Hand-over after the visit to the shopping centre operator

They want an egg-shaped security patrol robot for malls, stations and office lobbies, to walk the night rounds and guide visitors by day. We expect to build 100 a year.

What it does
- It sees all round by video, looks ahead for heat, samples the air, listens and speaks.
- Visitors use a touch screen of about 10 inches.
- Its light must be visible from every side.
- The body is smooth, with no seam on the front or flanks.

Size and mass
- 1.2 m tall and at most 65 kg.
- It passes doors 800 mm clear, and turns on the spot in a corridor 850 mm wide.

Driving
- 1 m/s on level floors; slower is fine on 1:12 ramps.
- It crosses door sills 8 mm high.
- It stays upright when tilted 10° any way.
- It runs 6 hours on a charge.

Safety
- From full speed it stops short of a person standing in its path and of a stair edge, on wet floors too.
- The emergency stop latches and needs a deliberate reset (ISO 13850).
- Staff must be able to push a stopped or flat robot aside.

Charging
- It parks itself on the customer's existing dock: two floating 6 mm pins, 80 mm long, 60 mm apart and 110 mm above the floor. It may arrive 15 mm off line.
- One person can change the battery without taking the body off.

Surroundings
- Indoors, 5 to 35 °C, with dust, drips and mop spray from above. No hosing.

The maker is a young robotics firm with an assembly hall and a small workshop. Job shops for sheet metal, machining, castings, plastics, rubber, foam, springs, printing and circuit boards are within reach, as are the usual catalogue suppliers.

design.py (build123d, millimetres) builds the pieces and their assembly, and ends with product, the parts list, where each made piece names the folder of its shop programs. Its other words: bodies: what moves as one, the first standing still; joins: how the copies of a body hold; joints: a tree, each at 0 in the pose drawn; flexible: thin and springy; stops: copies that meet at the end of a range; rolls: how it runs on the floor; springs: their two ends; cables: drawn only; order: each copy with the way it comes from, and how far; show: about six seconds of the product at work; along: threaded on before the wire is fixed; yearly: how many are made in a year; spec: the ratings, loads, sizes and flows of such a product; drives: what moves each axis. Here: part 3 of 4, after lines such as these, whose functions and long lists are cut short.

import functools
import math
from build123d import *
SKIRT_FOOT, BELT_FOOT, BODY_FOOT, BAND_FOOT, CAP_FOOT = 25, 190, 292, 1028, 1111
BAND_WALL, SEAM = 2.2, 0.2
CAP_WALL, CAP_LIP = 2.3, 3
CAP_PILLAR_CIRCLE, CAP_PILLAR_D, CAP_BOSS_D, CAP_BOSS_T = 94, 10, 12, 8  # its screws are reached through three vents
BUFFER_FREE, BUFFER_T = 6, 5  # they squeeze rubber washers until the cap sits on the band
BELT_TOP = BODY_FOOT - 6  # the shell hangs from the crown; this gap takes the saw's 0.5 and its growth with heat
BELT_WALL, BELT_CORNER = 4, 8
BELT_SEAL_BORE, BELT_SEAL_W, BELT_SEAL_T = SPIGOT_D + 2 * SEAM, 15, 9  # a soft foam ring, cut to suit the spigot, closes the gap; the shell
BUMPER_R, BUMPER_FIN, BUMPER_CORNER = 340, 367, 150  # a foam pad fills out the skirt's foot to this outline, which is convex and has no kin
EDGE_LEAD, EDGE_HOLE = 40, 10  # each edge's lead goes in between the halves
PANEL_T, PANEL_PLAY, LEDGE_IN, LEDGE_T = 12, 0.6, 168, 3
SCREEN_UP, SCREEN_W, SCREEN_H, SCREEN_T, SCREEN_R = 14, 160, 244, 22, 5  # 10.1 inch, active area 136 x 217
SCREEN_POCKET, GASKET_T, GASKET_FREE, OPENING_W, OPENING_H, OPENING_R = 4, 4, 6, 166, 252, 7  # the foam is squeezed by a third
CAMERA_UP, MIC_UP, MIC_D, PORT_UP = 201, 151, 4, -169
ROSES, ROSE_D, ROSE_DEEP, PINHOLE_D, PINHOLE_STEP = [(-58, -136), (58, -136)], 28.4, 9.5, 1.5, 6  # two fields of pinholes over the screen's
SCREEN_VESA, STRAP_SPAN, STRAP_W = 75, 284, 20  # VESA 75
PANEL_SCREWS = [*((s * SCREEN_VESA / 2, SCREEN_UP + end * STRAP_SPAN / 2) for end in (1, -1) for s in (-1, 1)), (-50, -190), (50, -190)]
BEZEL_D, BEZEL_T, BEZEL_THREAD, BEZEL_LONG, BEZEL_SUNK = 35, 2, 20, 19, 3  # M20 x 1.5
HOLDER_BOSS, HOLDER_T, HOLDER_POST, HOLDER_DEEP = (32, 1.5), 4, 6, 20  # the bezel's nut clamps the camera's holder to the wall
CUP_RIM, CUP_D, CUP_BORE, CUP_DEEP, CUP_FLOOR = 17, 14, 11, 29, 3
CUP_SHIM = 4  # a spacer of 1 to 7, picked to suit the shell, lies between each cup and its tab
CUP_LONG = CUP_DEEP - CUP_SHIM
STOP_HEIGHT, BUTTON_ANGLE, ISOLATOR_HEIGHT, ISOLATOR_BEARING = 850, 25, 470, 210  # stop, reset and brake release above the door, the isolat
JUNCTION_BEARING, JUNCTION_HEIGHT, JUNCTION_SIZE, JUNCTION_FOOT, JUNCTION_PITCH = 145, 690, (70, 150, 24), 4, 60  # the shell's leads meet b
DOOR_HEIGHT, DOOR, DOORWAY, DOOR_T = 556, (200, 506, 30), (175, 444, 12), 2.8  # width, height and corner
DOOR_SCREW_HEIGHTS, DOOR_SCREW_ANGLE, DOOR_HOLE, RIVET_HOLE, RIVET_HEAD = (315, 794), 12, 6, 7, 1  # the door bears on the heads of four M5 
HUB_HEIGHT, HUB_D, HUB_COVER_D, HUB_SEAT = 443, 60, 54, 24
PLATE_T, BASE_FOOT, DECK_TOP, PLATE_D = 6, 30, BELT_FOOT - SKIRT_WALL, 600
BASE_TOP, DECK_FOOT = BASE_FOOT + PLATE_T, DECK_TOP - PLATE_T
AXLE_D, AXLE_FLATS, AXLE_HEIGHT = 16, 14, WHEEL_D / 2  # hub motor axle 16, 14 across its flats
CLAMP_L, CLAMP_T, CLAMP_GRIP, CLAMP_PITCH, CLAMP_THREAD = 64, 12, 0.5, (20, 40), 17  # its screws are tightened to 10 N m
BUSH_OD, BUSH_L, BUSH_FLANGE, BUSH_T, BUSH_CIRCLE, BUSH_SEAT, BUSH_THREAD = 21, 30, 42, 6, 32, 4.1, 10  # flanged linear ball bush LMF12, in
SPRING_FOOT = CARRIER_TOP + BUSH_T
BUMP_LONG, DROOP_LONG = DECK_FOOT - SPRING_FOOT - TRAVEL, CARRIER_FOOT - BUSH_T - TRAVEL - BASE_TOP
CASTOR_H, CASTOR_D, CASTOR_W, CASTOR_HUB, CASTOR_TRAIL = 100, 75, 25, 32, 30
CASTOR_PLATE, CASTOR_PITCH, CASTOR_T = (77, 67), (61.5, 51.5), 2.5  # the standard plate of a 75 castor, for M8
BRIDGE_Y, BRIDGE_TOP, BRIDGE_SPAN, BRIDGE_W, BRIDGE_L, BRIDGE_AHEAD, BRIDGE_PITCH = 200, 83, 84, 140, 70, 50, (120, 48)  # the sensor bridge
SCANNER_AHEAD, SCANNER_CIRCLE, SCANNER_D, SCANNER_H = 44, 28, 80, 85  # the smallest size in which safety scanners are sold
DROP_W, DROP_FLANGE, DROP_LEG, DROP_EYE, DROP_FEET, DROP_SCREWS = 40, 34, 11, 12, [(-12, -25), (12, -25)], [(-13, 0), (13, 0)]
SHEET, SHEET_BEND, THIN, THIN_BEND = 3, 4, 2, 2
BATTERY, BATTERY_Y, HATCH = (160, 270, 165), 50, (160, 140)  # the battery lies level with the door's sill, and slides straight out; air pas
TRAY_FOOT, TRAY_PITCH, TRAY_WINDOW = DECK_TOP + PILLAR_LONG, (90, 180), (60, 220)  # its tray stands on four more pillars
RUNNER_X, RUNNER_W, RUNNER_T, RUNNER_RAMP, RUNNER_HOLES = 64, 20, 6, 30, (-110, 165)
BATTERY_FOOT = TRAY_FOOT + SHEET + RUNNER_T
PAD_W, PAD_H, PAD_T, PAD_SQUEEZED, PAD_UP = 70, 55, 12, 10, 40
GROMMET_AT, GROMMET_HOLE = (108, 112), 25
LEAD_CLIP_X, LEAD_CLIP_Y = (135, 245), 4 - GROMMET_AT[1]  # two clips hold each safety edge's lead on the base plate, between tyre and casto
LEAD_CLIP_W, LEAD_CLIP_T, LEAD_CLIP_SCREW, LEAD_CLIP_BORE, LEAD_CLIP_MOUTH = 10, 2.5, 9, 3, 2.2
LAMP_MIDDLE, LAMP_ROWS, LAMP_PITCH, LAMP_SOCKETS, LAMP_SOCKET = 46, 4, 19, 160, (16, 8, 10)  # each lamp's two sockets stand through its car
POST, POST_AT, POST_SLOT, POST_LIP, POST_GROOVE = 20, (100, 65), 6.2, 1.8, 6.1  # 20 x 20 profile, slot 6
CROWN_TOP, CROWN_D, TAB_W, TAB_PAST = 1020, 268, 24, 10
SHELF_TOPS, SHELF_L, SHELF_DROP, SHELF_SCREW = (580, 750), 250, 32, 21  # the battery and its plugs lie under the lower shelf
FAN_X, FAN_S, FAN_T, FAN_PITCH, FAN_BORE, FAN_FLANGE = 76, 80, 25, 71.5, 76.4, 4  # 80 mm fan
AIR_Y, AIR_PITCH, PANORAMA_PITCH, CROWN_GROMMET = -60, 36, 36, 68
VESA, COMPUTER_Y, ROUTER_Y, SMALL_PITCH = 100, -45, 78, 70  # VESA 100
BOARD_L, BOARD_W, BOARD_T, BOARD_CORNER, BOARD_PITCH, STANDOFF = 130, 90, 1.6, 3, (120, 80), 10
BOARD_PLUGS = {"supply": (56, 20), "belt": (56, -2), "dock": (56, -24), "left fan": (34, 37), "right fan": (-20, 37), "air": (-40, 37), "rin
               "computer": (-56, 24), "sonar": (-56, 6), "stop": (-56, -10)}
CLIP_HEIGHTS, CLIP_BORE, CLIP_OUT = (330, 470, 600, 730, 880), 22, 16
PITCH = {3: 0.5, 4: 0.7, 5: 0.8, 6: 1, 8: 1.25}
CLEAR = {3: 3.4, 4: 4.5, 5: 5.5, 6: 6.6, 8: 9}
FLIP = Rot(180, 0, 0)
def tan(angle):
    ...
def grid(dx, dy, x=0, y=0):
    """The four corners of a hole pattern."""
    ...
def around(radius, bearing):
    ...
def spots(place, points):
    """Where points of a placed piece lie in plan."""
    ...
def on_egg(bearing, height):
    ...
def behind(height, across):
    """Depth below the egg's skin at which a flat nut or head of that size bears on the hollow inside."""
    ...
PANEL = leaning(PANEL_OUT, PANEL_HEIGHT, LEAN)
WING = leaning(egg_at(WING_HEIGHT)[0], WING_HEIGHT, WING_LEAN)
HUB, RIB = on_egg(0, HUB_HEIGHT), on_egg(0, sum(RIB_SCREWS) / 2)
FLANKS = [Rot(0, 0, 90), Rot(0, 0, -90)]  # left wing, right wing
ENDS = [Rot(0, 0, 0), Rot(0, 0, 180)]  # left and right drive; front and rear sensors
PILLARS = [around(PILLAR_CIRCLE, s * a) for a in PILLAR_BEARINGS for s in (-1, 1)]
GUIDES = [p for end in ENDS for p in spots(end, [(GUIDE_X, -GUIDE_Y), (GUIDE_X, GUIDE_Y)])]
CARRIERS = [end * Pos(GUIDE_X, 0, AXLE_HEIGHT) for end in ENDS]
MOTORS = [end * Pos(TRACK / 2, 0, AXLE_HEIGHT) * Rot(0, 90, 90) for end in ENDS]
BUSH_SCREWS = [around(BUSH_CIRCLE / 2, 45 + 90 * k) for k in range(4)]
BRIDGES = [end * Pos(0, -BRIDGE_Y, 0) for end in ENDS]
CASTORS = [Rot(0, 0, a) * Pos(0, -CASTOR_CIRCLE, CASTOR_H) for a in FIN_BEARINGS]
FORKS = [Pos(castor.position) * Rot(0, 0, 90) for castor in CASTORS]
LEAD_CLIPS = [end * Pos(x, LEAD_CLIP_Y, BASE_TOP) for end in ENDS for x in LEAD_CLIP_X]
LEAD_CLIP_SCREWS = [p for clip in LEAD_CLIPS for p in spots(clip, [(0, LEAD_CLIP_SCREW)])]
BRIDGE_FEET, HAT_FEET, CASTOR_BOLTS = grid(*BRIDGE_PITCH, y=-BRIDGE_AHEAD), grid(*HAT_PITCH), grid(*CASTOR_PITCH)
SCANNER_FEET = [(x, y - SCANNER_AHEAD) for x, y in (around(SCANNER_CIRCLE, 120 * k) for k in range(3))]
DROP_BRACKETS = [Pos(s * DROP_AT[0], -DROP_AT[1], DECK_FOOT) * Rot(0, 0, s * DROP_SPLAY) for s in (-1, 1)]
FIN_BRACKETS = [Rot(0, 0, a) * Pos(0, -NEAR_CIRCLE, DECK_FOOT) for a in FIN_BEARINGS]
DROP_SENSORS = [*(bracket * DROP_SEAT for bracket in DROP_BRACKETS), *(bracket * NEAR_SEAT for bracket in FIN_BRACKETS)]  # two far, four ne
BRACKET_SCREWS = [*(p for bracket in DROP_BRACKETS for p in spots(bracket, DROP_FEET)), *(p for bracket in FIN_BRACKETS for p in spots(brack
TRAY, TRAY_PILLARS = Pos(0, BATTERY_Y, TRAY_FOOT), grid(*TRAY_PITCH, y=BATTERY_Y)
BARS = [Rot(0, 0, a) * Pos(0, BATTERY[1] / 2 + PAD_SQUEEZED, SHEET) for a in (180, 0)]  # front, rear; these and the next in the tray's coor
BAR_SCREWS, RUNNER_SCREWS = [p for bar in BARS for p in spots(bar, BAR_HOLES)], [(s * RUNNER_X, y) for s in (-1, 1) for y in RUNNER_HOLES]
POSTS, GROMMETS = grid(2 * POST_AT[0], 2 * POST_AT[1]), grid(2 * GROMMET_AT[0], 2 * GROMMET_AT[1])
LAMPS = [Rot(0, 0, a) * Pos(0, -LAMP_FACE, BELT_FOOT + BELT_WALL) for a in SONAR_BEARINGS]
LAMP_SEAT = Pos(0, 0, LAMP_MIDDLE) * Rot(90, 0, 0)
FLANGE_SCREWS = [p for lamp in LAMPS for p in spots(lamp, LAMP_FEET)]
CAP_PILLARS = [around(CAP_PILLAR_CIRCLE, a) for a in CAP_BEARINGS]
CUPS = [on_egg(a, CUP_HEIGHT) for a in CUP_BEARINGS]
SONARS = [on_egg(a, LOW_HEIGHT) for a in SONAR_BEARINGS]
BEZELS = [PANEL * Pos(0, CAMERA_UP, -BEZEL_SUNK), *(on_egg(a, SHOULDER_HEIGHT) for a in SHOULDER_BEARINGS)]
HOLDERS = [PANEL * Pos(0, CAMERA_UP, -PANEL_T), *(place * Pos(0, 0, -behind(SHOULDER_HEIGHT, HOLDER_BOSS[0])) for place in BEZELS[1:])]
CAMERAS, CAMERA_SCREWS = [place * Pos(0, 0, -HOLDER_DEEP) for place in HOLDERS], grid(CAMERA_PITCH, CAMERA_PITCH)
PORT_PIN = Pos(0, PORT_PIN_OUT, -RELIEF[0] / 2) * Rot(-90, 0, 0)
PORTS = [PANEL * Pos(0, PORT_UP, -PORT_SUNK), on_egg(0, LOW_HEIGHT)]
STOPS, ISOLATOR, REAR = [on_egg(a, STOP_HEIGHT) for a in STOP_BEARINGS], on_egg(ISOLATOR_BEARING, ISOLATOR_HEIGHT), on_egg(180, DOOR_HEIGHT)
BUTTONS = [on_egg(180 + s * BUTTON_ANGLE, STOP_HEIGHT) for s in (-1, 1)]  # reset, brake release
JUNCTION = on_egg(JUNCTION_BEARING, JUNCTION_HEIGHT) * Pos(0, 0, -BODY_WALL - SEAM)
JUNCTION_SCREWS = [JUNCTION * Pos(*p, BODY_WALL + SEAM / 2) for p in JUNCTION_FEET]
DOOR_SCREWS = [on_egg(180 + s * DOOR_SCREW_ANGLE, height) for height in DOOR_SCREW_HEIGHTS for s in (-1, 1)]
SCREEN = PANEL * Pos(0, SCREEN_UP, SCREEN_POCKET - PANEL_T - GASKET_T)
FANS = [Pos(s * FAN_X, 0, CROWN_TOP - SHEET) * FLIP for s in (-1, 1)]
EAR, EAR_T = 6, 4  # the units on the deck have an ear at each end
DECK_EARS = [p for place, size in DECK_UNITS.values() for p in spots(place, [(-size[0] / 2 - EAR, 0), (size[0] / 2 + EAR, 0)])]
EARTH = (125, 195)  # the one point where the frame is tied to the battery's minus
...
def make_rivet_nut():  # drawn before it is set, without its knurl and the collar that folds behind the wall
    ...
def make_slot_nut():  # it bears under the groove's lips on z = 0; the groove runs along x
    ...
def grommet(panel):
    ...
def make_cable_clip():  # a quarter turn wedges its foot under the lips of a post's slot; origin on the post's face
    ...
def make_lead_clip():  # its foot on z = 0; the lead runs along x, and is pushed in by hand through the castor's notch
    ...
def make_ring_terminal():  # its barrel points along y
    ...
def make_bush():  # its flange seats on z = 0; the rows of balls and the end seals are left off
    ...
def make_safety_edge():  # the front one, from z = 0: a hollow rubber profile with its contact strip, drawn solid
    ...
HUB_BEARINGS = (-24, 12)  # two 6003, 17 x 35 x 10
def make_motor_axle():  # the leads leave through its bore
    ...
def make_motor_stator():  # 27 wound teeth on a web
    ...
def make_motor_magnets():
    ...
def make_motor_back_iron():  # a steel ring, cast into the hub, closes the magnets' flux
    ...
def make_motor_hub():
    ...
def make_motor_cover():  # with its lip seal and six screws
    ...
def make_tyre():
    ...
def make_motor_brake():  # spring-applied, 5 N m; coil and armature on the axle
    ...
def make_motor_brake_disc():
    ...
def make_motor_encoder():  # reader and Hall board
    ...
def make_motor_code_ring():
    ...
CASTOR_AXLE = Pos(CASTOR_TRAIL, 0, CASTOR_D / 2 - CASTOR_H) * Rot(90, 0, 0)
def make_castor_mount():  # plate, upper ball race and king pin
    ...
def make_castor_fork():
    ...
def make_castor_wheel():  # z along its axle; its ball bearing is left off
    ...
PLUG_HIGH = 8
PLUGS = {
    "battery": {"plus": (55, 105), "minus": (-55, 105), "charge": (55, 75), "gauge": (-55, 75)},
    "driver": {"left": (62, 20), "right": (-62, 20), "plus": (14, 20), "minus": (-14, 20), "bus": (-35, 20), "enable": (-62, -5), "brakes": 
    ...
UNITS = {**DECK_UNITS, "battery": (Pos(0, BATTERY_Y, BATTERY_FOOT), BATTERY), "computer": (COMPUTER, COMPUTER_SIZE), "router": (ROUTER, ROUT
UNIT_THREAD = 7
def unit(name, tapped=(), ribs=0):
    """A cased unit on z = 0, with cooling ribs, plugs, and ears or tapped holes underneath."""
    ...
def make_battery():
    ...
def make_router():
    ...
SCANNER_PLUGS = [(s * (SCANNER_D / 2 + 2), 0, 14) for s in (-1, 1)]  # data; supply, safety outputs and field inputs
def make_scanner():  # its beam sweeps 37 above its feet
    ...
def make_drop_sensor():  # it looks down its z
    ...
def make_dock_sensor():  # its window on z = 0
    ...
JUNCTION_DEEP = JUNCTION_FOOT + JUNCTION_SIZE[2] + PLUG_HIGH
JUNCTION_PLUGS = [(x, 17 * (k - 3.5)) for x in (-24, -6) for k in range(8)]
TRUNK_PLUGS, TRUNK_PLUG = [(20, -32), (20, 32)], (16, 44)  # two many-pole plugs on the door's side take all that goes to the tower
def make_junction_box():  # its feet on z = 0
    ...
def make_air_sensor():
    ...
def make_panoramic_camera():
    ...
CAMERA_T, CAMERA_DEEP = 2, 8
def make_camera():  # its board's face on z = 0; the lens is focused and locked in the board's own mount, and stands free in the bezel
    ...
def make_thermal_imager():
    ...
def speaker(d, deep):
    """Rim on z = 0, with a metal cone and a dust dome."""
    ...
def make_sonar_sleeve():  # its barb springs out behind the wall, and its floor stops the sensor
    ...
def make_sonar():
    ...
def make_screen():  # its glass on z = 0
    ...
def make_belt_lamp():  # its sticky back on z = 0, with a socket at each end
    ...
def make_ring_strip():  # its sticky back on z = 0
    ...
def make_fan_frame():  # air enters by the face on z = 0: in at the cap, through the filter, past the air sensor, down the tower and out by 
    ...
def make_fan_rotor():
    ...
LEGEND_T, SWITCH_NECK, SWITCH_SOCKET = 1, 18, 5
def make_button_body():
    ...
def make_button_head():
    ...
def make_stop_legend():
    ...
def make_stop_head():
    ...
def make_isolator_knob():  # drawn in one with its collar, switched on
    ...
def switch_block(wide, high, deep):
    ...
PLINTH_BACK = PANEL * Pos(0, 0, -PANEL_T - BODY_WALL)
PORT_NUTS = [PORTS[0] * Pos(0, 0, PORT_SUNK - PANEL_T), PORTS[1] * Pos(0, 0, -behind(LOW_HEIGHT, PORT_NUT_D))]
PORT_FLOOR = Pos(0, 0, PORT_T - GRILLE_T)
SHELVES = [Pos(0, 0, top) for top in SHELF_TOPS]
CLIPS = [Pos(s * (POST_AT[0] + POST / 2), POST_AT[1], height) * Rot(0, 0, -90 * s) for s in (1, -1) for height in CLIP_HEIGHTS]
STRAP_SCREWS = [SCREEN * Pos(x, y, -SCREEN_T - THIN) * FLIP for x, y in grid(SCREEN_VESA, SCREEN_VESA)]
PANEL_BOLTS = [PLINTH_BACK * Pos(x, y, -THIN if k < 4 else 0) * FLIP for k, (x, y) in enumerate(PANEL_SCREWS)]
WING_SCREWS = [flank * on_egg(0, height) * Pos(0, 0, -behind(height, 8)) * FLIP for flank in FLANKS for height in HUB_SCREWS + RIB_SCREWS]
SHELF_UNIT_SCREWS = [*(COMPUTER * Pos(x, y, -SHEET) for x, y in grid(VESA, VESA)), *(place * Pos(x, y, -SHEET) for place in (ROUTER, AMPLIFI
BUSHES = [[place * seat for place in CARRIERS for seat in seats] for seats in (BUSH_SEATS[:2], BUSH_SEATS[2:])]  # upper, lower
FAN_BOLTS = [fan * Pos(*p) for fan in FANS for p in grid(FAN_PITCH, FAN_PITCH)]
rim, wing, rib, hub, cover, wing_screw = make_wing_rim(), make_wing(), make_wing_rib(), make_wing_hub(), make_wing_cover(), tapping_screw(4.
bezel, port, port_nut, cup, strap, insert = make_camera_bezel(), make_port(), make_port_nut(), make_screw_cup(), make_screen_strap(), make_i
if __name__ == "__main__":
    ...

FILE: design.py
    pillar, guide, carrier, clamp, bush, spring = make_deck_pillar(), make_guide_post(), make_wheel_carrier(), make_axle_clamp(), make_bush(), make_spring()
    bump, droop, bridge, contact, lamp, belt_lamp = make_bump_stop(), make_droop_stop(), make_sensor_bridge(), make_charging_contact(), make_lamp_carrier(), make_belt_lamp()
    castor_bridge, castor_bolt, castor_nut, drop_bracket = make_castor_bridge(), make_castor_bolt(), make_castor_nut(), make_drop_bracket()
    post, shelf, cap_pillar, slot_nut, clip, clinch = make_frame_post(), make_shelf(), make_cap_pillar(), make_slot_nut(), make_cable_clip(), make_clinch_nut()
    axle, stator, magnets, motor_hub, motor_cover, tyre = make_motor_axle(), make_motor_stator(), make_motor_magnets(), make_motor_hub(), make_motor_cover(), make_tyre()
    back_iron, brake, brake_disc, encoder, code_ring = make_motor_back_iron(), make_motor_brake(), make_motor_brake_disc(), make_motor_encoder(), make_motor_code_ring()
    inner_ring, outer_ring = tube(22.8, 17, 10), tube(35, 23, 10)
    mount, fork, castor_wheel, fan_frame, fan_rotor = make_castor_mount(), make_castor_fork(), make_castor_wheel(), make_fan_frame(), make_fan_rotor()
    camera, sonar, sleeve, drop_sensor, wing_speaker = make_camera(), make_sonar(), make_sonar_sleeve(), make_drop_sensor(), speaker(40, 5.5)
    bumper_pad, edge, fin_bracket, holder, camera_screw = make_bumper_pad(), make_safety_edge(), make_fin_bracket(), make_camera_holder(), tapping_screw(2.2, 6.5)
    runner, bar, pad, lead_clip = make_battery_runner(), make_battery_bar(), make_battery_pad(), make_lead_clip()
    cup_shim, screen_speaker, terminal, lock_nut = tube(12, 5.2, CUP_SHIM), speaker(28, 5), make_ring_terminal(), nut(4, 7, 5)
    deck_grommet, bezel_nut, standoff, rivet_nut, buffer = grommet(PLATE_T), nut(BEZEL_THREAD, 24, 5), nut(3, 5.5, STANDOFF), make_rivet_nut(), tube(CAP_PILLAR_D, CLEAR[4], BUFFER_FREE)
    switch_nut, button_body, button_head, button_contacts = tube(29, 22, 6), make_button_body(), make_button_head(), switch_block(30, 38, 47)
    stop_legend, stop_head = make_stop_legend(), make_stop_head()
    m3x6, m3x8, m6x12, m6x16 = (screw("button", *size) for size in ((3, 6), (3, 8), (6, 12), (6, 16)))
    m4x6, m4x8, m4x10, m4x12, m4x14, m4x16, m4x20 = (screw("button", 4, long) for long in (6, 8, 10, 12, 14, 16, 20))
    m5x8, m5x10, m5x12, m5x16, m5x20 = (screw("button", 5, long) for long in (8, 10, 12, 16, 20))
    sunk_m5x12, sunk_m5, sunk_m6, cap_m4, m8x25 = screw("countersunk", 5, 12), screw("countersunk", 5, 16), screw("countersunk", 6, 16), screw("cap", 4, 10), screw("cap", 8, 25)
    assembly = Compound(children=[
        Pos(0, 0, BASE_FOOT) * make_base_plate(),  # Base plate-1
        *[Pos(*p, z) * pillar for z, points in ((BASE_TOP, PILLARS), (DECK_TOP, TRAY_PILLARS)) for p in points],  # Deck pillar
        *[Pos(*p, BASE_TOP) * guide for p in GUIDES],  # Guide post
        *[Pos(*p, BASE_FOOT) * FLIP * sunk_m6 for p in PILLARS],  # Base screw
        *[Pos(*p, BASE_FOOT) * FLIP * m6x16 for p in GUIDES],  # Lower guide screw
        *[place * lead_clip for place in LEAD_CLIPS],  # Lead clip
        *[Pos(*p, BASE_TOP + LEAD_CLIP_T) * m4x8 for p in LEAD_CLIP_SCREWS],  # Lead clip screw
        *[Pos(*p, BASE_TOP) * droop for p in GUIDES],  # Droop stop
        *[place * carrier for place in CARRIERS],  # Wheel carrier
        *[place * bush for place in BUSHES[0]],  # Upper bush
        *[place * bush for place in BUSHES[1]],  # Lower bush
        *[place * Pos(*p, BUSH_T - BUSH_SEAT) * cap_m4 for place in BUSHES[0] for p in BUSH_SCREWS],  # Upper bush screw
        *[place * Pos(*p, BUSH_T - BUSH_SEAT) * cap_m4 for place in BUSHES[1] for p in BUSH_SCREWS],  # Lower bush screw
        *[place * FLIP * Pos(0, 0, AXLE_FLATS / 2) * clamp for place in CARRIERS],  # Axle clamp
        *[place * FLIP * Pos(*p, AXLE_FLATS / 2 + CLAMP_T) * m8x25 for place in CARRIERS for p in grid(*CLAMP_PITCH)],  # Clamp screw
        *[Pos(*p, DECK_FOOT - BUMP_LONG) * bump for p in GUIDES],  # Bump stop
        *[Pos(*p, SPRING_FOOT) * spring for p in GUIDES],  # Spring
        *[place * axle for place in MOTORS],  # Motor axle
        *[place * stator for place in MOTORS],  # Motor stator
        *[place * brake for place in MOTORS],  # Motor brake
        *[place * encoder for place in MOTORS],  # Motor encoder
        *[place * Pos(0, 0, z) * inner_ring for place in MOTORS for z in HUB_BEARINGS],  # Motor bearing inner ring

        *[place * Pos(0, 0, z) * outer_ring for place in MOTORS for z in HUB_BEARINGS],  # Motor bearing outer ring
        *[place * motor_hub for place in MOTORS],  # Motor hub
        *[place * back_iron for place in MOTORS],  # Motor back iron
        *[place * magnets for place in MOTORS],  # Motor magnets
        *[place * motor_cover for place in MOTORS],  # Motor cover
        *[place * brake_disc for place in MOTORS],  # Motor brake disc
        *[place * code_ring for place in MOTORS],  # Motor code ring
        *[place * tyre for place in MOTORS],  # Tyre
        *[place * castor_bridge for place in CASTORS],  # Castor bridge
        *[place * Pos(*p, DECK_FOOT - CASTOR_H - SHEET) * FLIP * m4x8 for place in CASTORS for p in HAT_FEET],  # Castor bridge screw
        *[place * mount for place in CASTORS],  # Castor mount
        *[place * fork for place in FORKS],  # Castor fork
        *[place * CASTOR_AXLE * castor_wheel for place in FORKS],  # Castor wheel
        *[place * Pos(*p, -CASTOR_T) * FLIP * castor_bolt for place in CASTORS for p in CASTOR_BOLTS],  # Castor screw
        *[place * Pos(*p, SHEET) * castor_nut for place in CASTORS for p in CASTOR_BOLTS],  # Castor nut
        *[place * bridge for place in BRIDGES],  # Sensor bridge
        *[place * Pos(*p, BASE_TOP + SHEET) * m4x8 for place in BRIDGES for p in BRIDGE_FEET],  # Bridge screw
        BRIDGES[0] * Pos(0, -SCANNER_AHEAD, BRIDGE_TOP) * make_scanner(),  # Laser scanner-1
        BRIDGES[1] * make_charging_block(),  # Charging block-1
        *[BRIDGES[1] * Pos(*p, BRIDGE_TOP) * FLIP * insert for p in SCANNER_FEET],  # Block insert
        *[place * Pos(*p, BRIDGE_TOP - SHEET) * FLIP * m4x8 for place in BRIDGES for p in SCANNER_FEET],  # Scanner screw
        *[BRIDGES[1] * place * contact for place in CONTACTS],  # Charging contact
        *[BRIDGES[1] * place * Pos(0, 0, -CONTACT_SHANK - 1) * terminal for place in CONTACTS],  # Contact terminal
        *[BRIDGES[1] * place * Pos(0, 0, -CONTACT_SHANK - 1) * FLIP * m4x6 for place in CONTACTS],  # Contact screw
        BRIDGES[1] * DOCK_SENSOR * make_dock_sensor(),  # Dock sensor-1
        *[place * drop_bracket for place in DROP_BRACKETS],  # Drop bracket
        *[place * fin_bracket for place in FIN_BRACKETS],  # Fin bracket
        *[Pos(*p, DECK_FOOT - THIN) * FLIP * m4x8 for p in BRACKET_SCREWS],  # Drop bracket screw
        *[place * drop_sensor for place in DROP_SENSORS],  # Drop sensor
        *[place * Pos(*p, -THIN) * FLIP * m3x8 for place in DROP_SENSORS for p in DROP_SCREWS],  # Drop sensor screw
        TRAY * make_battery_tray(),  # Battery tray-1
        *[Pos(*p, TRAY_FOOT + SHEET) * m6x12 for p in TRAY_PILLARS],  # Tray screw
        *[Pos(*p, DECK_FOOT) * FLIP * sunk_m6 for p in TRAY_PILLARS],  # Tray pillar screw
        *[TRAY * Pos(*p) * FLIP * clinch for p in BAR_SCREWS + RUNNER_SCREWS],  # Tray nut
        *[TRAY * Pos(s * RUNNER_X, 0, SHEET) * runner for s in (-1, 1)],  # Battery runner
        *[TRAY * Pos(*p, SHEET + RUNNER_T) * sunk_m5x12 for p in RUNNER_SCREWS],  # Runner screw
        UNITS["battery"][0] * make_battery(),  # Battery-1
        *[TRAY * place * Pos(0, 0, PAD_UP) * Rot(90, 0, 0) * pad for place in BARS],  # Battery pad
        *[TRAY * place * bar for place in BARS],  # Battery bar
        *[TRAY * Pos(*p, 2 * SHEET) * m5x10 for p in BAR_SCREWS],  # Bar screw
        Pos(0, 0, DECK_FOOT) * make_deck(),  # Deck-1
        *[Pos(*p, DECK_TOP) * sunk_m6 for p in PILLARS],  # Deck screw
        *[Pos(*p, DECK_TOP) * m6x16 for p in GUIDES],  # Upper guide screw
        *[Pos(*p, DECK_FOOT) * deck_grommet for p in GROMMETS],  # Deck grommet
        UNITS["driver"][0] * unit("driver", ribs=16),  # Motor driver-1
        UNITS["converter 12"][0] * unit("converter 12", ribs=9),  # Converter 12 V-1
        UNITS["converter 5"][0] * unit("converter 5", ribs=9),  # Converter 5 V-1
        UNITS["converter 24"][0] * unit("converter 24", ribs=7),  # Converter 24 V-1
        UNITS["release"][0] * unit("release"),  # Brake release unit-1
        UNITS["fuse"][0] * unit("fuse"),  # Main fuse-1
        UNITS["relay"][0] * unit("relay"),  # Safety relay-1
        UNITS["contactor"][0] * unit("contactor"),  # Contactor-1
        UNITS["busbar"][0] * unit("busbar"),  # Distribution block-1
        *[Pos(*p, DECK_TOP + EAR_T) * m4x10 for p in DECK_EARS],  # Unit screw
        Pos(*EARTH, DECK_TOP + 1) * FLIP * terminal,  # Earth terminal-1
        Pos(*EARTH, DECK_TOP + 1) * m4x6,  # Earth screw-1
        make_skirt(),  # Skirt-1
        *[end * Pos(0, 0, SKIRT_FOOT) * bumper_pad for end in ENDS],  # Bumper pad
        *[end * Pos(0, 0, SKIRT_FOOT) * edge for end in ENDS],  # Safety edge
        make_belt(),  # Belt-1
        Pos(0, 0, BELT_TOP) * tube(BELT_SEAL_BORE + 2 * BELT_SEAL_W, BELT_SEAL_BORE, BELT_SEAL_T),  # Belt seal-1
        *[place * lamp for place in LAMPS],  # Lamp carrier
        *[place * LAMP_SEAT * belt_lamp for place in LAMPS],  # Belt lamp
        *[Pos(*p, BELT_FOOT + BELT_WALL + THIN) * m4x16 for p in FLANGE_SCREWS],  # Belt screw
        *[Pos(*p, DECK_TOP) * post for p in POSTS],  # Frame post
        *[Pos(*p, DECK_FOOT) * FLIP * sunk_m5 for p in POSTS],  # Post screw
        *[place * clip for place in CLIPS],  # Cable clip
        *[place * shelf for place in SHELVES],  # Shelf
        *[place * bolt * Pos(0, 0, SHEET) * m5x8 for place in SHELVES for bolt in SHELF_BOLTS],  # Shelf screw
        *[place * bolt * Pos(0, 0, -POST_LIP) * slot_nut for place in SHELVES for bolt in SHELF_BOLTS],  # Slot nut
        COMPUTER * unit("computer", grid(VESA, VESA), 16),  # Computer-1
        ROUTER * make_router(),  # Router-1
        AMPLIFIER * unit("amplifier", SMALL_SCREWS, 10),  # Amplifier-1
        *[place * FLIP * m4x8 for place in SHELF_UNIT_SCREWS],  # Shelf unit screw
        BOARD * make_interface_board(),  # Interface board-1
        *[BOARD * Pos(*p, -STANDOFF) * standoff for p in grid(*BOARD_PITCH)],  # Standoff
        *[BOARD * Pos(*p, -STANDOFF - SHEET) * FLIP * m3x6 for p in grid(*BOARD_PITCH)],  # Standoff screw
        *[BOARD * Pos(*p, BOARD_T) * m3x6 for p in grid(*BOARD_PITCH)],  # Board screw
        make_crown(),  # Crown-1
        *[Pos(*p, CROWN_TOP) * m5x12 for p in POSTS],  # Crown screw
        Pos(0, 0, CROWN_TOP) * make_crown_seal(),  # Crown seal-1
        *[place * Pos(0, 0, -CUP_DEEP - SHEET) * FLIP * clinch for place in CUPS],  # Clinch nut
        Pos(0, CROWN_GROMMET, CROWN_TOP - SHEET) * grommet(SHEET),  # Crown grommet-1
        *[place * fan_frame for place in FANS],  # Fan frame
        *[place * fan_rotor for place in FANS],  # Fan rotor
        *[place * Pos(0, 0, -SHEET) * FLIP * m4x14 for place in FAN_BOLTS],  # Fan screw
        *[place * Pos(0, 0, FAN_FLANGE) * lock_nut for place in FAN_BOLTS],  # Fan nut
        Pos(0, 0, CROWN_TOP) * make_panoramic_camera(),  # Panoramic camera-1
        AIR * make_air_sensor(),  # Air sensor-1
        *[Pos(*p, CROWN_TOP) * cap_pillar for p in CAP_PILLARS],  # Cap pillar
        *[Pos(*p, CROWN_TOP - SHEET) * FLIP * m4x8 for p in PANORAMA_SCREWS + spots(AIR, AIR_SCREWS)],  # Head unit screw
        *[Pos(*p, CROWN_TOP - SHEET) * FLIP * m4x12 for p in CAP_PILLARS],  # Pillar screw
        make_body_shell(),  # Body shell-1
        *[place * cup for place in CUPS],  # Screw cup
        *[place * Pos(0, 0, -CUP_DEEP) * cup_shim for place in CUPS],  # Cup spacer
        *[place * Pos(0, 0, CUP_FLOOR - CUP_LONG) * m5x16 for place in CUPS],  # Cup screw
        make_band(),  # Band-1
        Pos(0, 0, BAND_FOOT) * make_band_flange(),  # Band flange-1
        make_cap(),  # Cap-1
        make_drip_tray(),  # Drip tray-1
        Pos(0, 0, FILTER_FOOT) * make_air_filter(),  # Air filter-1
        *[Pos(*p, CAP_FOOT - CAP_LIP - BUFFER_FREE) * buffer for p in CAP_PILLARS],  # Cap washer
        *[Pos(*p, CAP_FOOT - CAP_LIP + CAP_BOSS_T) * m4x20 for p in CAP_PILLARS],  # Cap screw
        *[flank * WING * rim for flank in FLANKS],  # Wing rim
        *[flank * WING * wing for flank in FLANKS],  # Wing
        *[flank * RIB * rib for flank in FLANKS],  # Wing rib
        *[flank * HUB * hub for flank in FLANKS],  # Wing hub
        *[flank * HUB * Pos(0, 0, HUB_SEAT) * wing_speaker for flank in FLANKS],  # Wing speaker
        *[flank * HUB * cover for flank in FLANKS],  # Wing cover
        *[place * wing_screw for place in WING_SCREWS],  # Wing screw
        PANEL * make_light_ring(),  # Light ring-1
        PLINTH_FACE * make_ring_carrier(),  # Ring carrier-1
        PLINTH_FACE * Pos(0, 0, THIN) * make_ring_strip(),  # Ring strip-1
        PANEL * make_front_panel(),  # Front panel-1
        *[PLINTH_FACE * Pos(*p) * FLIP * insert for p in PANEL_SCREWS],  # Panel insert
        *[place * m4x12 for place in PANEL_BOLTS],  # Panel screw
        SCREEN * Pos(0, 0, GASKET_T - GASKET_FREE) * make_screen_gasket(),  # Screen gasket-1
        SCREEN * make_screen(),  # Screen-1
        *[PLINTH_BACK * Pos(s * SCREEN_VESA / 2, SCREEN_UP) * strap for s in (-1, 1)],  # Screen strap
        *[place * m4x8 for place in STRAP_SCREWS],  # Screen screw
        PANEL * Pos(0, MIC_UP, MIC_SEAT[1] - PANEL_T) * FLIP * lathe((0, 0), (4.85, 0), (4.85, 4.5), (0, 4.5)),  # Microphone-1
        *[PLINTH_FACE * Pos(*p, ROSE_DEEP) * screen_speaker for p in ROSES],  # Screen speaker
        *[place * bezel for place in BEZELS],  # Camera bezel
        *[place * holder for place in HOLDERS],  # Camera holder
        *[place * Pos(0, 0, -HOLDER_T) * FLIP * bezel_nut for place in HOLDERS],  # Bezel nut
        *[place * camera for place in CAMERAS],  # Camera
        *[place * Pos(*p, -CAMERA_T) * FLIP * camera_screw for place in CAMERAS for p in CAMERA_SCREWS],  # Camera screw
        *[place * port for place in PORTS],  # Port
        PORTS[1] * PORT_PIN * make_port_pin(),  # Port pin-1
        *[place * FLIP * port_nut for place in PORT_NUTS],  # Port nut
        PORTS[0] * PORT_FLOOR * speaker(50, 16),  # Front speaker-1
        PORTS[1] * PORT_FLOOR * make_imager_holder(),  # Imager holder-1
        PORTS[1] * PORT_FLOOR * Pos(0, 0, -6) * make_thermal_imager(),  # Thermal imager-1
        *[place * sleeve for place in SONARS],  # Sonar sleeve
        *[place * sonar for place in SONARS],  # Sonar
        *[place * stop_legend for place in STOPS],  # Stop legend
        *[place * Pos(0, 0, LEGEND_T) * button_body for place in STOPS],  # Stop button body
        *[place * Pos(0, 0, LEGEND_T) * stop_head for place in STOPS],  # Stop button head
        *[place * Pos(0, 0, -behind(STOP_HEIGHT, 29)) * FLIP * switch_nut for place in STOPS],  # Stop button nut
        *[place * Pos(0, 0, LEGEND_T) * button_contacts for place in STOPS],  # Stop button contacts
        *[place * button_body for place in BUTTONS],  # Push button body
        *[place * button_head for place in BUTTONS],  # Push button head
        *[place * Pos(0, 0, -behind(STOP_HEIGHT, 29)) * FLIP * switch_nut for place in BUTTONS],  # Push button nut
        *[place * button_contacts for place in BUTTONS],  # Push button contacts
        ISOLATOR * make_isolator_knob(),  # Isolator knob-1
        ISOLATOR * Pos(0, 0, -behind(ISOLATOR_HEIGHT, 29)) * FLIP * switch_nut,  # Isolator nut-1
        ISOLATOR * switch_block(44, 44, 52),  # Isolator contacts-1
        JUNCTION * make_junction_box(),  # Junction box-1
        *[place * m4x10 for place in JUNCTION_SCREWS],  # Junction screw
        *[place * rivet_nut for place in DOOR_SCREWS],  # Door nut
        REAR * make_door(),  # Door-1
        *[place * Pos(0, 0, RIVET_HEAD + DOOR_T + SEAM / 2) * m5x20 for place in DOOR_SCREWS],  # Door screw
    ])


def each(name, first, last=None):
    """Names of copies: each("Pin", 3) is Pin-1 to Pin-3, each("Pin", 5, 8) is Pin-5 to Pin-8."""
    return [f"{name}-{k}" for k in (range(first, last + 1) if last else range(1, first + 1))]


def share(name, count, k):
    """The copies of the k-th of several like groups."""
    return each(name, count * k + 1, count * (k + 1))


def at(place, x=0, y=0, z=0):
    return [round(v, 3) for v in (place * Pos(x, y, z)).position]


def way(place, x=0, y=0, z=1):
    return [round(v, 5) for v in (place * Pos(x, y, z)).position - place.position]


def made(folder, material, finish):
    return {"folder": folder, "material": material, "finish": finish}


def bought(name, material, finish, grams, *threads):
    return {"bought": name, "material": material, "finish": finish, "grams": grams, **({"threads": list(threads)} if threads else {})}


def thread(size, start, end, x=0, y=0, male=False, pitch=None):
    return {"male": male, "d": size, "pitch": pitch or PITCH[size], "from": [x, y, start], "to": [x, y, end]}


def sockets(points, size=4):
    return [thread(size, 0, UNIT_THREAD, x, y) for x, y in points]


def put(copies, direction=(0, 0, 1), travel=40):
    return {"put": [copies] if isinstance(copies, str) else copies, "from": list(direction), "travel": travel}


def first(copies):
    return {"put": [copies] if isinstance(copies, str) else copies}


def along(name, places, travel=30, sign=1, start=1):
    """One step a copy, each along the z of its own place."""
    return [put(f"{name}-{k}", way(place, z=sign), travel) for k, place in enumerate(places, start)]


UP, DOWN = (0, 0, 1), (0, 0, -1)
SIDES, FORE_AFT, BUTTON_NAMES = ("left", "right"), ("front", "rear"), ("reset button", "release button")
STOP_NAMES = ("rear stop button", "front stop button")
CORNERS = [f"{end} {side}" for end in FORE_AFT for side in reversed(SIDES)]
MOTOR = "hub servo motor 24 V 200 W, 4 N m, 12 N m peak, 170 mm solid tyre, 1024 line encoder, 5 N m holding brake"
CASTOR = "industrial swivel castor, 75 x 25 polyurethane tyre on a ball bearing, double ball race, plate 77 x 67, 75 kg"
FAN = "axial fan 80 x 80 x 25, 12 V 2 W, 64 m3/h"
STOP_BUTTON = "latching emergency stop switch, 22 mm hole, 40 mm mushroom, two NC channels 24 V 3 A"
PUSH_BUTTON = "flush push button switch with spring return, 22 mm hole, NO contact 24 V 3 A"
MAIN_SWITCH = "rotary battery isolator switch 22 mm, 48 V 50 A"
SHEET_ALLOY, BAR_ALLOY = "aluminium 5052-H32", "aluminium 6061-T6"
WHITE, BLACK = "#f4f4f2 plastic", "black plastic"
SCREWS = {  # screws in tapped metal of chassis and tower go in with medium threadlocker; castors and fans have lock nuts
    "ISO10642 M6x16": ["Base screw", "Deck screw", "Tray pillar screw"], "ISO10642 M5x16": ["Post screw"], "ISO10642 M5x12": ["Runner screw"], "ISO4762 M8x25": ["Clamp screw"],
    "ISO4762 M4x10": ["Upper bush screw", "Lower bush screw"], "ISO4017 M8x16": ["Castor screw"], "ISO7040 M8": ["Castor nut"],
    "ISO7380 M3x6": ["Standoff screw", "Board screw"], "ISO7380 M3x8": ["Drop sensor screw"], "ISO7380 M4x6": ["Contact screw", "Earth screw"],
    "ISO7380 M4x8": ["Shelf unit screw", "Head unit screw", "Screen screw", "Bridge screw", "Scanner screw", "Castor bridge screw", "Drop bracket screw", "Lead clip screw"],
    "ISO7380 M4x10": ["Unit screw", "Junction screw"], "ISO7380 M4x12": ["Pillar screw", "Panel screw"],
    "ISO7380 M4x14": ["Fan screw"], "ISO7380 M4x16": ["Belt screw"], "ISO7380 M4x20": ["Cap screw"],
    "ISO7380 M5x8": ["Shelf screw"], "ISO7380 M5x10": ["Bar screw"], "ISO7380 M5x12": ["Crown screw"], "ISO7380 M5x16": ["Cup screw"], "ISO7380 M5x20": ["Door screw"],
    "ISO7380 M6x12": ["Tray screw"], "ISO7380 M6x16": ["Lower guide screw", "Upper guide screw"], "TAPPING 4.2x16": ["Wing screw"], "TAPPING 2.2x6.5": ["Camera screw"],
    "ISO10511 M4": ["Fan nut"], "CLINCH M5": ["Clinch nut", "Tray nut"], "INSERT M4x8": ["Block insert", "Panel insert"],
}


def motor_fixed(k):
    return [*(f"Motor {part}-{k + 1}" for part in ("axle", "stator", "brake", "encoder")), *share("Motor bearing inner ring", 2, k)]


def motor_turning(k):
    return [*(f"Motor {part}-{k + 1}" for part in ("hub", "back iron", "magnets", "cover", "brake disc", "code ring")), *share("Motor bearing outer ring", 2, k), f"Tyre-{k + 1}"]


def carrier_steps(k):
    return [first(f"Wheel carrier-{k + 1}"), put(share("Upper bush", 2, k)), put(share("Upper bush screw", 8, k)), put(share("Lower bush", 2, k), DOWN), put(share("Lower bush screw", 8, k), DOWN)]


def motor_steps(k):
    return [put(motor_fixed(k) + motor_turning(k), DOWN, 190), put(f"Axle clamp-{k + 1}", DOWN, 70), put(share("Clamp screw", 4, k), DOWN, 80)]


def tucked(name, places, points, drop, aside, start=1):
    """Nuts that come in from the side and are then run up their screws."""
    return [{"put": [f"{name}-{k}"], "path": [[0, 0, -drop], way(place, y=math.copysign(aside, y), z=0), [0, 0, -80]]} for k, (place, (x, y)) in enumerate(((a, b) for a in places for b in points), start)]


def castor_steps(k):
    """Its bolts come in over the wheel from the side."""
    return [first(f"Castor bridge-{k + 1}"), put([f"Castor {part}-{k + 1}" for part in ("mount", "fork", "wheel")], DOWN),
            *({"put": [copy], "path": [[0, 0, -16.5], way(CASTORS[k], 1.5 * x, 1.5 * y, 0)]} for copy, (x, y) in zip(share("Castor screw", 4, k), CASTOR_BOLTS)),
            put(share("Castor nut", 4, k), UP, 90)]


def bridge_steps(k):
    return [first(f"Sensor bridge-{k + 1}"), put(["Laser scanner-1", "@dock"][k]), put(share("Scanner screw", 3, k), DOWN)]


def drop_steps(k):
    sensor, bracket = DROP_SENSORS[k], (each("Drop bracket", 2) + each("Fin bracket", 4))[k]
    return [first(bracket), put(f"Drop sensor-{k + 1}", way(sensor), 70), put(share("Drop sensor screw", 2, k), way(sensor, z=-1))]


def bar_steps(k):
    return [first(f"Battery bar-{k + 1}"), put(f"Battery pad-{k + 1}", way(BARS[k], y=-1, z=0))]


def cup_steps(k):
    """The spacer grips the screw, and goes in with it and the cup."""
    return [first(f"Screw cup-{k + 1}"), put(f"Cup screw-{k + 1}", way(CUPS[k]), 45), put(f"Cup spacer-{k + 1}", way(CUPS[k], z=-1), 20)]


def shelf_steps(k):
    return [*along("Shelf screw", SHELF_BOLTS, 15, start=4 * k + 1), *along("Slot nut", SHELF_BOLTS, 10, -1, 4 * k + 1)]


def wing_steps(k):
    hub, rib = FLANKS[k] * HUB, FLANKS[k] * RIB
    return [first(f"Wing-{k + 1}"), put(f"Wing hub-{k + 1}", way(hub, z=-1), 50), put(f"Wing rib-{k + 1}", way(rib, z=-1), 50),
            put(f"Wing speaker-{k + 1}", way(hub)), put(f"Wing cover-{k + 1}", way(hub))]


FRONT, BACK = way(PANEL), way(PANEL, z=-1)
BAR_WAY = way(Rot(5, 0, 0), y=1, z=0)  # out by the doorway, rising over the sill
ORDER = [
    first("Base plate-1"), put(each("Lead clip", 4)), put(each("Lead clip screw", 4)),
    put(each("Deck pillar", 6) + each("Guide post", 4)), put(each("Base screw", 6) + each("Lower guide screw", 4), DOWN, 20), put(each("Droop stop", 4), UP, 150),
    *(step for k, side in enumerate(SIDES) for step in ({"group": f"{side} carrier", "steps": carrier_steps(k)}, put(f"@{side} carrier", UP, 130))),
    put(each("Bump stop", 4), UP, 80), put(each("Spring", 4), UP, 80),
    {"group": "dock", "steps": [first("Charging block-1"), put(each("Block insert", 3), DOWN), put(each("Charging contact", 2) + ["Dock sensor-1"], (0, 1, 0)),
                                put(each("Contact terminal", 2), (0, -1, 0)), put(each("Contact screw", 2), (0, -1, 0))]},
    *(step for k, end in enumerate(FORE_AFT) for step in ({"group": f"{end} bridge", "steps": bridge_steps(k)}, put(f"@{end} bridge", UP, 160))),
    put(each("Bridge screw", 8)),
    *({"group": f"drop sensor {k + 1}", "steps": drop_steps(k)} for k in range(len(DROP_SENSORS))),
    {"group": "tower", "steps": [first("Deck-1"), put(each("Frame post", 4) + each("Deck pillar", 7, 10)), put(each("Post screw", 4) + each("Tray pillar screw", 4), DOWN), put(each("Deck grommet", 4)),
                                 *(put(f"@drop sensor {k + 1}", DOWN) for k in range(len(DROP_SENSORS))), put(each("Drop bracket screw", len(BRACKET_SCREWS)), DOWN, 60),
                                 *({**put(f"Cable clip-{k}", way(clip, y=1, z=0), 15), "turn": {"at": at(clip), "axis": way(clip, y=1, z=0), "angle": 90}} for k, clip in enumerate(CLIPS, 1))]},
    put("@tower", UP, 60), put(each("Deck screw", 6) + each("Upper guide screw", 4)),
    {"group": "skirt", "steps": [first("Skirt-1"), put(each("Bumper pad", 2), UP, 180), put("Safety edge-1", (0, -1, 0), 350), put("Safety edge-2", (0, 1, 0), 350)]},
    put("@skirt", UP, 1000), put("Belt-1", UP, 850), put("Belt seal-1", UP, 750),
    *(step for k in range(2) for step in motor_steps(k)),  # motors and castors go in, and are changed, from below
    *(step for k, corner in enumerate(CORNERS) for step in ({"group": f"{corner} castor", "steps": castor_steps(k)}, put(f"@{corner} castor", DOWN, 190))),
    put(each("Castor bridge screw", 16), DOWN, 190),
    *(step for k, lamp in enumerate(LAMPS) for step in (
        {"group": f"lamp {k + 1}", "steps": [first(f"Lamp carrier-{k + 1}"), put(f"Belt lamp-{k + 1}", way(lamp, y=-1, z=0), 20)]},
        {"put": [f"@lamp {k + 1}"], "path": [way(lamp, y=36, z=0), [0, 0, 130]]})),
    put(each("Belt screw", 16)),
    put(["Motor driver-1", "Converter 12 V-1", "Converter 5 V-1", "Converter 24 V-1", "Brake release unit-1", "Main fuse-1", "Safety relay-1", "Contactor-1", "Distribution block-1"], UP, 130),
    put(each("Unit screw", len(DECK_EARS))),
    put("Earth terminal-1"), put("Earth screw-1"),
    {"group": "front bar", "steps": bar_steps(0)},
    {"group": "tray", "steps": [first("Battery tray-1"), put(each("Tray nut", 8), DOWN), put(each("Battery runner", 2)), put(each("Runner screw", 4)), put("@front bar"), put(each("Bar screw", 2))]},
    put("@tray", UP, 700), put(each("Tray screw", 4)),
    {"group": "lower shelf", "steps": [first("Shelf-1"), put(["Computer-1", "Router-1"]), put(each("Shelf unit screw", 6), DOWN), *shelf_steps(0)]},
    put("@lower shelf", UP, 500),
    {"group": "upper shelf", "steps": [first("Shelf-2"), put(["Amplifier-1", *each("Standoff", 4)]), put(each("Shelf unit screw", 7, 8) + each("Standoff screw", 4), DOWN),
                                       put("Interface board-1"), put(each("Board screw", 4)), *shelf_steps(1)]},
    put("@upper shelf", UP, 330),
    {"group": "head", "steps": [first("Crown-1"), *along("Clinch nut", CUPS, 10, -1), put("Crown grommet-1"),
                                put(["Panoramic camera-1", "Air sensor-1", *each("Cap pillar", 3)]), put(each("Head unit screw", 4) + each("Pillar screw", 3), DOWN),
                                *(put([f"Fan frame-{k}", f"Fan rotor-{k}"], DOWN) for k in (1, 2)), put(each("Fan screw", 8)), *tucked("Fan nut", FANS, grid(FAN_PITCH, FAN_PITCH), 8, 12)]},
    put("@head"), put(each("Crown screw", 4)), put("Crown seal-1", UP, 100),
    {"group": "ring lamp", "steps": [first("Ring carrier-1"), put("Ring strip-1", FRONT)]},
    {"group": "face", "steps": [first("Front panel-1"), put(each("Panel insert", 6) + each("Screen speaker", 2) + ["Microphone-1", "Screen gasket-1"], BACK), put(["Camera bezel-1", "Port-1"], FRONT),
                                put("Light ring-1", BACK), put("@ring lamp", BACK), put("Camera holder-1", BACK), put(["Bezel nut-1", "Port nut-1"], BACK), put("Front speaker-1", BACK)]},
    *({"group": f"{side} wing", "steps": wing_steps(k)} for k, side in enumerate(SIDES)),
    {"group": "imager", "steps": [first("Port-2"), put("Port pin-1", way(PORTS[1] * PORT_PIN), 15), put("Imager holder-1", way(PORTS[1], z=-1)), put("Thermal imager-1", way(PORTS[1], z=-1))]},
    {"group": "shell", "steps": [
        first("Body shell-1"), put("@face", FRONT), put("Screen-1", BACK), put(each("Screen strap", 2), BACK), put(each("Panel screw", 6) + each("Screen screw", 4), BACK),
        *(step for k, side in enumerate(SIDES) for step in (put(f"Wing rim-{k + 1}", way(FLANKS[k] * WING)), put(f"@{side} wing", way(FLANKS[k] * WING)))),
        *along("Wing screw", WING_SCREWS), *along("Camera bezel", BEZELS[1:], start=2), *along("Camera holder", BEZELS[1:], sign=-1, start=2),
        *along("Bezel nut", BEZELS[1:], sign=-1, start=2), *along("Camera", BEZELS, 35, -1), *(put(share("Camera screw", 4, k), way(place, z=-1), 15) for k, place in enumerate(CAMERAS)),
        put("@imager", way(PORTS[1])), put("Port nut-2", way(PORTS[1], z=-1)), *along("Sonar sleeve", SONARS), *along("Sonar", SONARS),
        *along("Stop legend", STOPS), *(put([f"Stop button body-{k}", f"Stop button head-{k}"], way(place)) for k, place in enumerate(STOPS, 1)),
        *along("Stop button nut", STOPS, 40, -1), *along("Stop button contacts", STOPS, 40, -1),
        put("Isolator knob-1", way(ISOLATOR)), put("Isolator nut-1", way(ISOLATOR, z=-1)), put("Isolator contacts-1", way(ISOLATOR, z=-1)),
        *(put([f"Push button body-{k}", f"Push button head-{k}"], way(place)) for k, place in enumerate(BUTTONS, 1)),
        *along("Push button nut", BUTTONS, sign=-1), *along("Push button contacts", BUTTONS, sign=-1),
        put("Junction box-1", way(JUNCTION, z=-1)), *along("Junction screw", JUNCTION_SCREWS), *along("Door nut", DOOR_SCREWS)]},
    put("@shell", UP, 830), *(step for k, place in enumerate(CUPS) for step in ({"group": f"cup {k + 1}", "steps": cup_steps(k)}, put(f"@cup {k + 1}", way(place), 45))),
    {"group": "band", "steps": [first("Band-1"), put("Band flange-1", DOWN)]}, put("@band", UP, 90),
    {"group": "cap", "steps": [first("Cap-1"), put("Drip tray-1", DOWN), put(each("Cap washer", 3) + ["Air filter-1"], DOWN)]}, put("@cap"), put(each("Cap screw", 3), UP, 50),
    put("Battery-1", (0, 1, 0), 420), {"group": "rear bar", "steps": bar_steps(1)}, put("@rear bar", BAR_WAY, 160), put(each("Bar screw", 3, 4)),

    put("Door-1", way(REAR)), *along("Door screw", DOOR_SCREWS),  # before the door shuts, the battery's four plugs, the two trunk plugs and the isolator's two leads go on, just inside it
]

RED, DARK, GREY = "red plastic", "black rubber", "grey plastic"


def cable(d, finish, *corners, start=("frame", 0)):
    """A cable through corners, each rounded to four diameters; start names the body that carries its first points, and how many."""
    corners = [Vector(p) for p in corners]
    ways = [(b - a).normalized() for a, b in zip(corners, corners[1:])]
    points = [(corners[0], ways[0])]
    for corner, before, after in zip(corners[1:], ways, ways[1:]):
        reach = 4 * d * tan(before.get_angle(after) / 2)
        points += [(corner - before * reach, before), (corner + after * reach, after)]
    points.append((corners[-1], ways[-1]))
    return {"d": d, "finish": finish, "through": [[start[0] if k < start[1] else "frame", [round(v, 2) for v in p], [round(v, 4) for v in w]] for k, (p, w) in enumerate(points)]}


def plug(name, key):
    if name == "board":
        return at(BOARD, *BOARD_PLUGS[key], BOARD_T + PLUG_HIGH)
    place, size = UNITS[name]
    return at(place, *PLUGS[name][key], size[2] + PLUG_HIGH)


def rise(point, level, *via):
    """Up from a plug to a level, and on through points in plan."""
    return [point, (*point[:2], level), *((x, y, level) for x, y in via)]


def drop(point, level, *via):
    return rise(point, level, *via[::-1])[::-1]


def arch(start, end, level, *via):
    return [*rise(plug(*start), level, *via), *drop(plug(*end), level)]


def riser(side, lane, low, high):
    """One of nine lanes through the clips on a rear post: side 1 mostly carries power, side -1 data."""
    x, y = around(7.5, 40 * lane)
    return [(side * (POST_AT[0] + POST / 2 + CLIP_OUT + x), POST_AT[1] + y, z) for z in (low, high)]


def into(place, depth, x=0, y=0, run=25):
    """The last stretch to a fitting in the shell, from the inside."""
    return [at(place, x, y, -depth - run), at(place, x, y, -depth)]


def wall_run(k, place, depth, track, x=0, y=0, run=25):
    """From a fitting in the shell, along the wall through points (bearing, height), to the k-th socket of the junction box."""
    loom = (at(on_egg(bearing, height + 4 * (k % 8 - 4)), z=-50) for bearing, height in track)
    return [*into(place, depth, x, y, run)[::-1], *loom, *into(JUNCTION, JUNCTION_DEEP, *JUNCTION_PLUGS[k], 24 + k // 8 * 10)]


def trunk(k):
    """The last stretch of the k-th lead from the tower, into one of the two many-pole plugs."""
    x, y = TRUNK_PLUGS[k // 4]
    return into(JUNCTION, JUNCTION_DEEP, x, y + 10 * (k % 4 - 1.5), 30)


def lamp_socket(k, side):
    return into(LAMPS[k % 8] * LAMP_SEAT, LAMP_SOCKET[2], side * LAMP_SOCKETS / 2, run=20)


def through_deck(x, y, low, high):
    return [(x, y, low), (x, y, high)]


def scanner_lead(k):
    """From the scanner's k-th plug, out and back under the far drop sensor's beam."""
    x, _, z = SCANNER_PLUGS[k]
    s = math.copysign(1, x)
    return [*(at(BRIDGES[0], x + s * run, -SCANNER_AHEAD, BRIDGE_TOP + z) for run in (6, 32)), (s * 82, -185, 145)]


def fin_lead(k, x, y, level, *via):
    """From the k-th near drop sensor, round its bracket and up through a grommet, to the safety relay."""
    sensor, bracket = DROP_SENSORS[k + 2], FIN_BRACKETS[k]
    return [at(sensor, z=20), at(sensor, z=36), at(bracket, 32, 16, -11), at(bracket, 32, 90, -22), *through_deck(x, y, DECK_FOOT - 22, level), *drop(plug("relay", f"drop {k + 3}"), level, *via)]


def edge_lead(k, level, *via):
    """From the k-th safety edge, through the skirt, in two clips between tyre and castor and up through a grommet, to the safety relay."""
    under = [(BUMPER_R, -3, EDGE_LEAD), (PLATE_D / 2, -3, EDGE_LEAD), (260, LEAD_CLIP_Y, EDGE_LEAD), *through_deck(GX + 4, LEAD_CLIP_Y, EDGE_LEAD, level)]
    return [*(at(ENDS[k], *p) for p in under), *drop(plug("relay", f"{FORE_AFT[k]} edge"), level, *via)]


GX, GY = GROMMET_AT
AHEAD, BEHIND = (126, 10), (126, 115)  # where leads pass before and behind a rear post
ROUND_HATCH = [(-150, 160), (-150, -155)]  # leads go round the deck's hatch and the tray's pillars
OVER_BATTERY = BATTERY_FOOT + BATTERY[2] + 32  # its own leads come down beside the tray
LOWER, UPPER = (top + 50 for top in SHELF_TOPS)  # leads run above the units on each shelf
FRONT_LOOM = [(bearing, JUNCTION_HEIGHT) for bearing in (40, 65, 90, 120)]  # the shell's leads are laid on the bench; none crosses the doorway
REAR_LOOM = [(bearing, 800) for bearing in (265, 235, 205, 175)]
FEED = 3  # the lamp at which the belt's chain begins

# Rails
#   Battery: 25.6 V (29.2 on the dock), 40 A -> 40 A fuse -> isolator -> distribution block (6 mm2); the dock's contacts feed the pack's charge port with 10 A (2.5 mm2).
#   Drive rail: distribution block -> contactor 50 A -> motor driver with soft start and brake chopper, 2 x 15 A rated and 30 A peak (6 mm2).
#   24 V: buck-boost converter, 3 A -> safety relay with scanner and drop sensors 0.7 A, contactor coil 0.13 A, two brakes 0.9 A, the driver's logic 0.2 A, the release unit's charger 0.1 A.
#   12 V: converter, 15 A -> computer 2.5 A, router with the panoramic camera 0.8 A, amplifier 1.5 A, interface board 3.8 A.
#   5 V: converter, 5 A -> junction box -> screen 1.2 A, four cameras and the imager 1 A. The interface board makes its own 5 V, 1 A.
#   The frame is tied to minus by one lead from the distribution block to the deck (2.5 mm2).
# Drives: each motor's phases, Hall sensors, encoder and brake share one lead through its axle to its channel of the motor driver, which is on the computer's CAN bus.
# Brakes: 24 V -> safety relay -> release unit -> passed through the driver to both motors' leads, apart from the drive rail.
#   The relay feeds them only while the driver's ready contact is shut and the computer's heartbeat asks for drive: a fault or loss of either applies them, and at a halt or on the dock it parks on them.
#   While the release button is held, the unit opens them from its own reserve battery, so that a stopped or flat robot can be pushed.
# Stop: the safety relay reads two channels, each through both stop buttons in series, the scanner's two safety outputs, both safety edges, each drop sensor, both wheels' encoders and the driver's ready contact.
#   On CAN it takes the computer's requests, and tells it which input has tripped. A trip drops the driver's two safe-torque-off inputs and the brakes' feed, for 1.5 s at least.
#   Either stop button also drops the contactor, whose mirror contact the relay watches, and then it waits for the reset button.
#   Two more outputs, one high and one low, pick the scanner's field through its lead, so that the relay knows which field is clear; a seventh gives its state to the interface board.
#   The relay trips above the speed that its inputs allow. Stops are given for the brakes' 118 N on the level / a wet floor's 82 N / down a dry 1:12 ramp:
#     1 m/s ahead: the scanner's field of 600 is clear (360 / 470 / 520), both far drop sensors see the floor (300 / 410 / 460, within their 530),
#       and the computer allows it, which it doesn't on a slope of over 2%, or when a sonar has an echo within 900, as from glass.
#     0.3 m/s ahead: the scanner's field of 200 is clear. So it goes on over a ramp's crest, or where the far beams get no echo.
#     0.15 m/s astern, turning on the spot and close to things: the edges guard it (17 / 20 / 21 on the brakes alone, with 3 to shut the strip; the belt is 21 behind them).
#   At any speed a near drop sensor trips at a fall of 16: the crest of a 1:12 ramp shows it 8, a step its whole height. From 0.3 m/s it stops in 40, and down a wet ramp in 92, within their 100.
#   After a trip by an edge, the field or a drop, the relay gives the drives back on request for 0.15 m/s, and only away from the end that tripped; a wheel that turns the other way trips it again.
#   Braking pitches it with 39 N m; the rear castors would lift at 47. The driver ramps at 1 m/s2 at most.
# Interface board: belt lamps and ring strip (three colours each), both fans, the sonars' RS485 chain, dock sensor, air sensor, the relay's state (a 24 V input); RS-232 to the computer.
# Computer: motor driver and safety relay (a CAN port each), the battery's charge gauge (RS485), laser scanner, screen (with its two loudspeakers), amplifier (three loudspeakers), router (panoramic camera); by the junction box's USB hub, four cameras, imager and microphone.
CABLES = [
    cable(5, RED, *arch(("battery", "plus"), ("fuse", "in"), OVER_BATTERY)),
    *(cable(5, RED, *rise(plug(*start), level, *via, near[:2]), near, end) for start, level, via, side in ((("fuse", "out"), 310, [(100, 165)], 11), (("busbar", "plus"), 318, [], -11))
      for near, end in [into(ISOLATOR, 52, side, run=35)]),
    cable(5, DARK, *rise(plug("battery", "minus"), OVER_BATTERY, (-100, 150)), *drop(plug("busbar", "minus"), 305, (-100, 150))),
    cable(5, RED, *arch(("busbar", "contactor"), ("contactor", "in"), 272)),
    cable(5, RED, *arch(("contactor", "out"), ("driver", "plus"), 284, *ROUND_HATCH)),
    cable(5, DARK, *arch(("busbar", "driver"), ("driver", "minus"), 291, *ROUND_HATCH)),
    cable(5, DARK, *arch(("busbar", "12"), ("converter 12", "in"), 252, (150, 60))),
    cable(4, DARK, *arch(("busbar", "5"), ("converter 5", "in"), 298, ROUND_HATCH[0])),
    cable(4, DARK, *arch(("busbar", "24"), ("converter 24", "in"), 258, (175, 150))),
    cable(4, DARK, *rise(plug("busbar", "earth"), 240, (EARTH[0], EARTH[1] - 40)), *((EARTH[0], EARTH[1] - back, DECK_TOP + 2.8) for back in (40, 19))),
    *(cable(4, colour, at(BRIDGES[1] * place, 0, 19, -CONTACT_SHANK - 2.8), (*at(BRIDGES[1] * place, z=-CONTACT_SHANK - 2.8)[:2], 150), (s * 12, 240, 150), (s * 12, 170, 150), (s * 100, 155, 150),
            *through_deck(s * GX, GY, 150, OVER_BATTERY), *drop([x + 3 * s, y, z], OVER_BATTERY)) for s, place, colour in zip((1, -1), CONTACTS, (RED, DARK)) for x, y, z in [plug("battery", "charge")]),
    *(cable(7, DARK, at(MOTORS[k], z=-2), (s * 97, 0, AXLE_HEIGHT), (s * 97, -60, 55), *through_deck(s * (GX - 4), -GY, 75, 260), *drop(plug("driver", side), 260), start=(f"{side} carrier", 2))
      for k, (s, side) in enumerate(zip((1, -1), SIDES))),
    # the stop circuit
    cable(4, DARK, *arch(("converter 24", "relay"), ("relay", "supply"), 278, (185, 70), (150, 150))),
    cable(3, DARK, *arch(("converter 24", "release"), ("release", "supply"), 303, (150, -150), (-135, -150))),
    cable(4, DARK, *arch(("relay", "coil"), ("contactor", "coil"), 270)),
    cable(3, GREY, *arch(("relay", "feedback"), ("contactor", "mirror"), 264, (-80, 222))),
    cable(3, GREY, *arch(("relay", "enable"), ("driver", "enable"), 278, (-195, 60), (-195, -150))),
    cable(4, DARK, *arch(("relay", "brakes"), ("release", "in"), 262)),
    cable(4, DARK, *arch(("release", "out"), ("driver", "brakes"), 254, (-190, -160), (-90, -215))),
    cable(3, DARK, *arch(("converter 24", "driver"), ("driver", "logic"), 266, (140, -60), (120, -175))),
    cable(3, GREY, *arch(("driver", "ready"), ("relay", "ready"), 297, (-180, -165), (-185, 40))),
    cable(5, GREY, *arch(("driver", "encoders"), ("relay", "encoders"), 309, (-170, -170), (-175, 40))),
    cable(4, GREY, *scanner_lead(1), (-60, -150, 135), *through_deck(1 - GX, 6.5 - GY, 135, 314), *drop(plug("relay", "scanner"), 314, (-160, -60))),
    cable(3, GREY, *edge_lead(0, 320, (-140, -95), (-166, 0))), cable(3, GREY, *edge_lead(1, 260)),
    *(cable(3, GREY, at(DROP_SENSORS[k], z=20), at(DROP_SENSORS[k], z=40), (-105, -160, 162 - 4 * k), *through_deck(x, y, 162 - 4 * k, level), *drop(plug("relay", f"drop {k + 1}"), level, via))
      for k, (x, y, level, via) in enumerate(((-GX - 5, -GY - 3, 266, (-200, 0)), (-GX, -GY - 6, 272, (-206, 0))))),
    cable(3, GREY, *fin_lead(0, 4.5 - GX, -GY - 6, 286, (-160, -40))), cable(3, GREY, *fin_lead(1, GX + 4, -GY - 4, 324, (-145, -100))),
    cable(3, GREY, *fin_lead(2, -GX, GY + 5, 264)), cable(3, GREY, *fin_lead(3, GX, GY + 5, 282)),
    # up the power post
    cable(5, DARK, *rise(plug("converter 12", "computer"), 258), *riser(1, 0, 258, LOWER + 45), *drop(plug("computer", "supply"), LOWER + 45, AHEAD)),
    cable(3.5, DARK, *rise(plug("converter 12", "router"), 264, (180, -40)), *riser(1, 4, 264, LOWER + 45), *drop(plug("router", "supply"), LOWER + 45, BEHIND)),
    cable(5, DARK, *rise(plug("converter 12", "board"), 272, (150, 0)), *riser(1, 1, 272, UPPER + 8), *drop(plug("board", "supply"), UPPER + 8, AHEAD)),
    cable(3.5, DARK, *rise(plug("converter 12", "amplifier"), 278, (126, -80)), *riser(1, 5, 278, UPPER + 5), *drop(plug("amplifier", "supply"), UPPER + 5, BEHIND)),
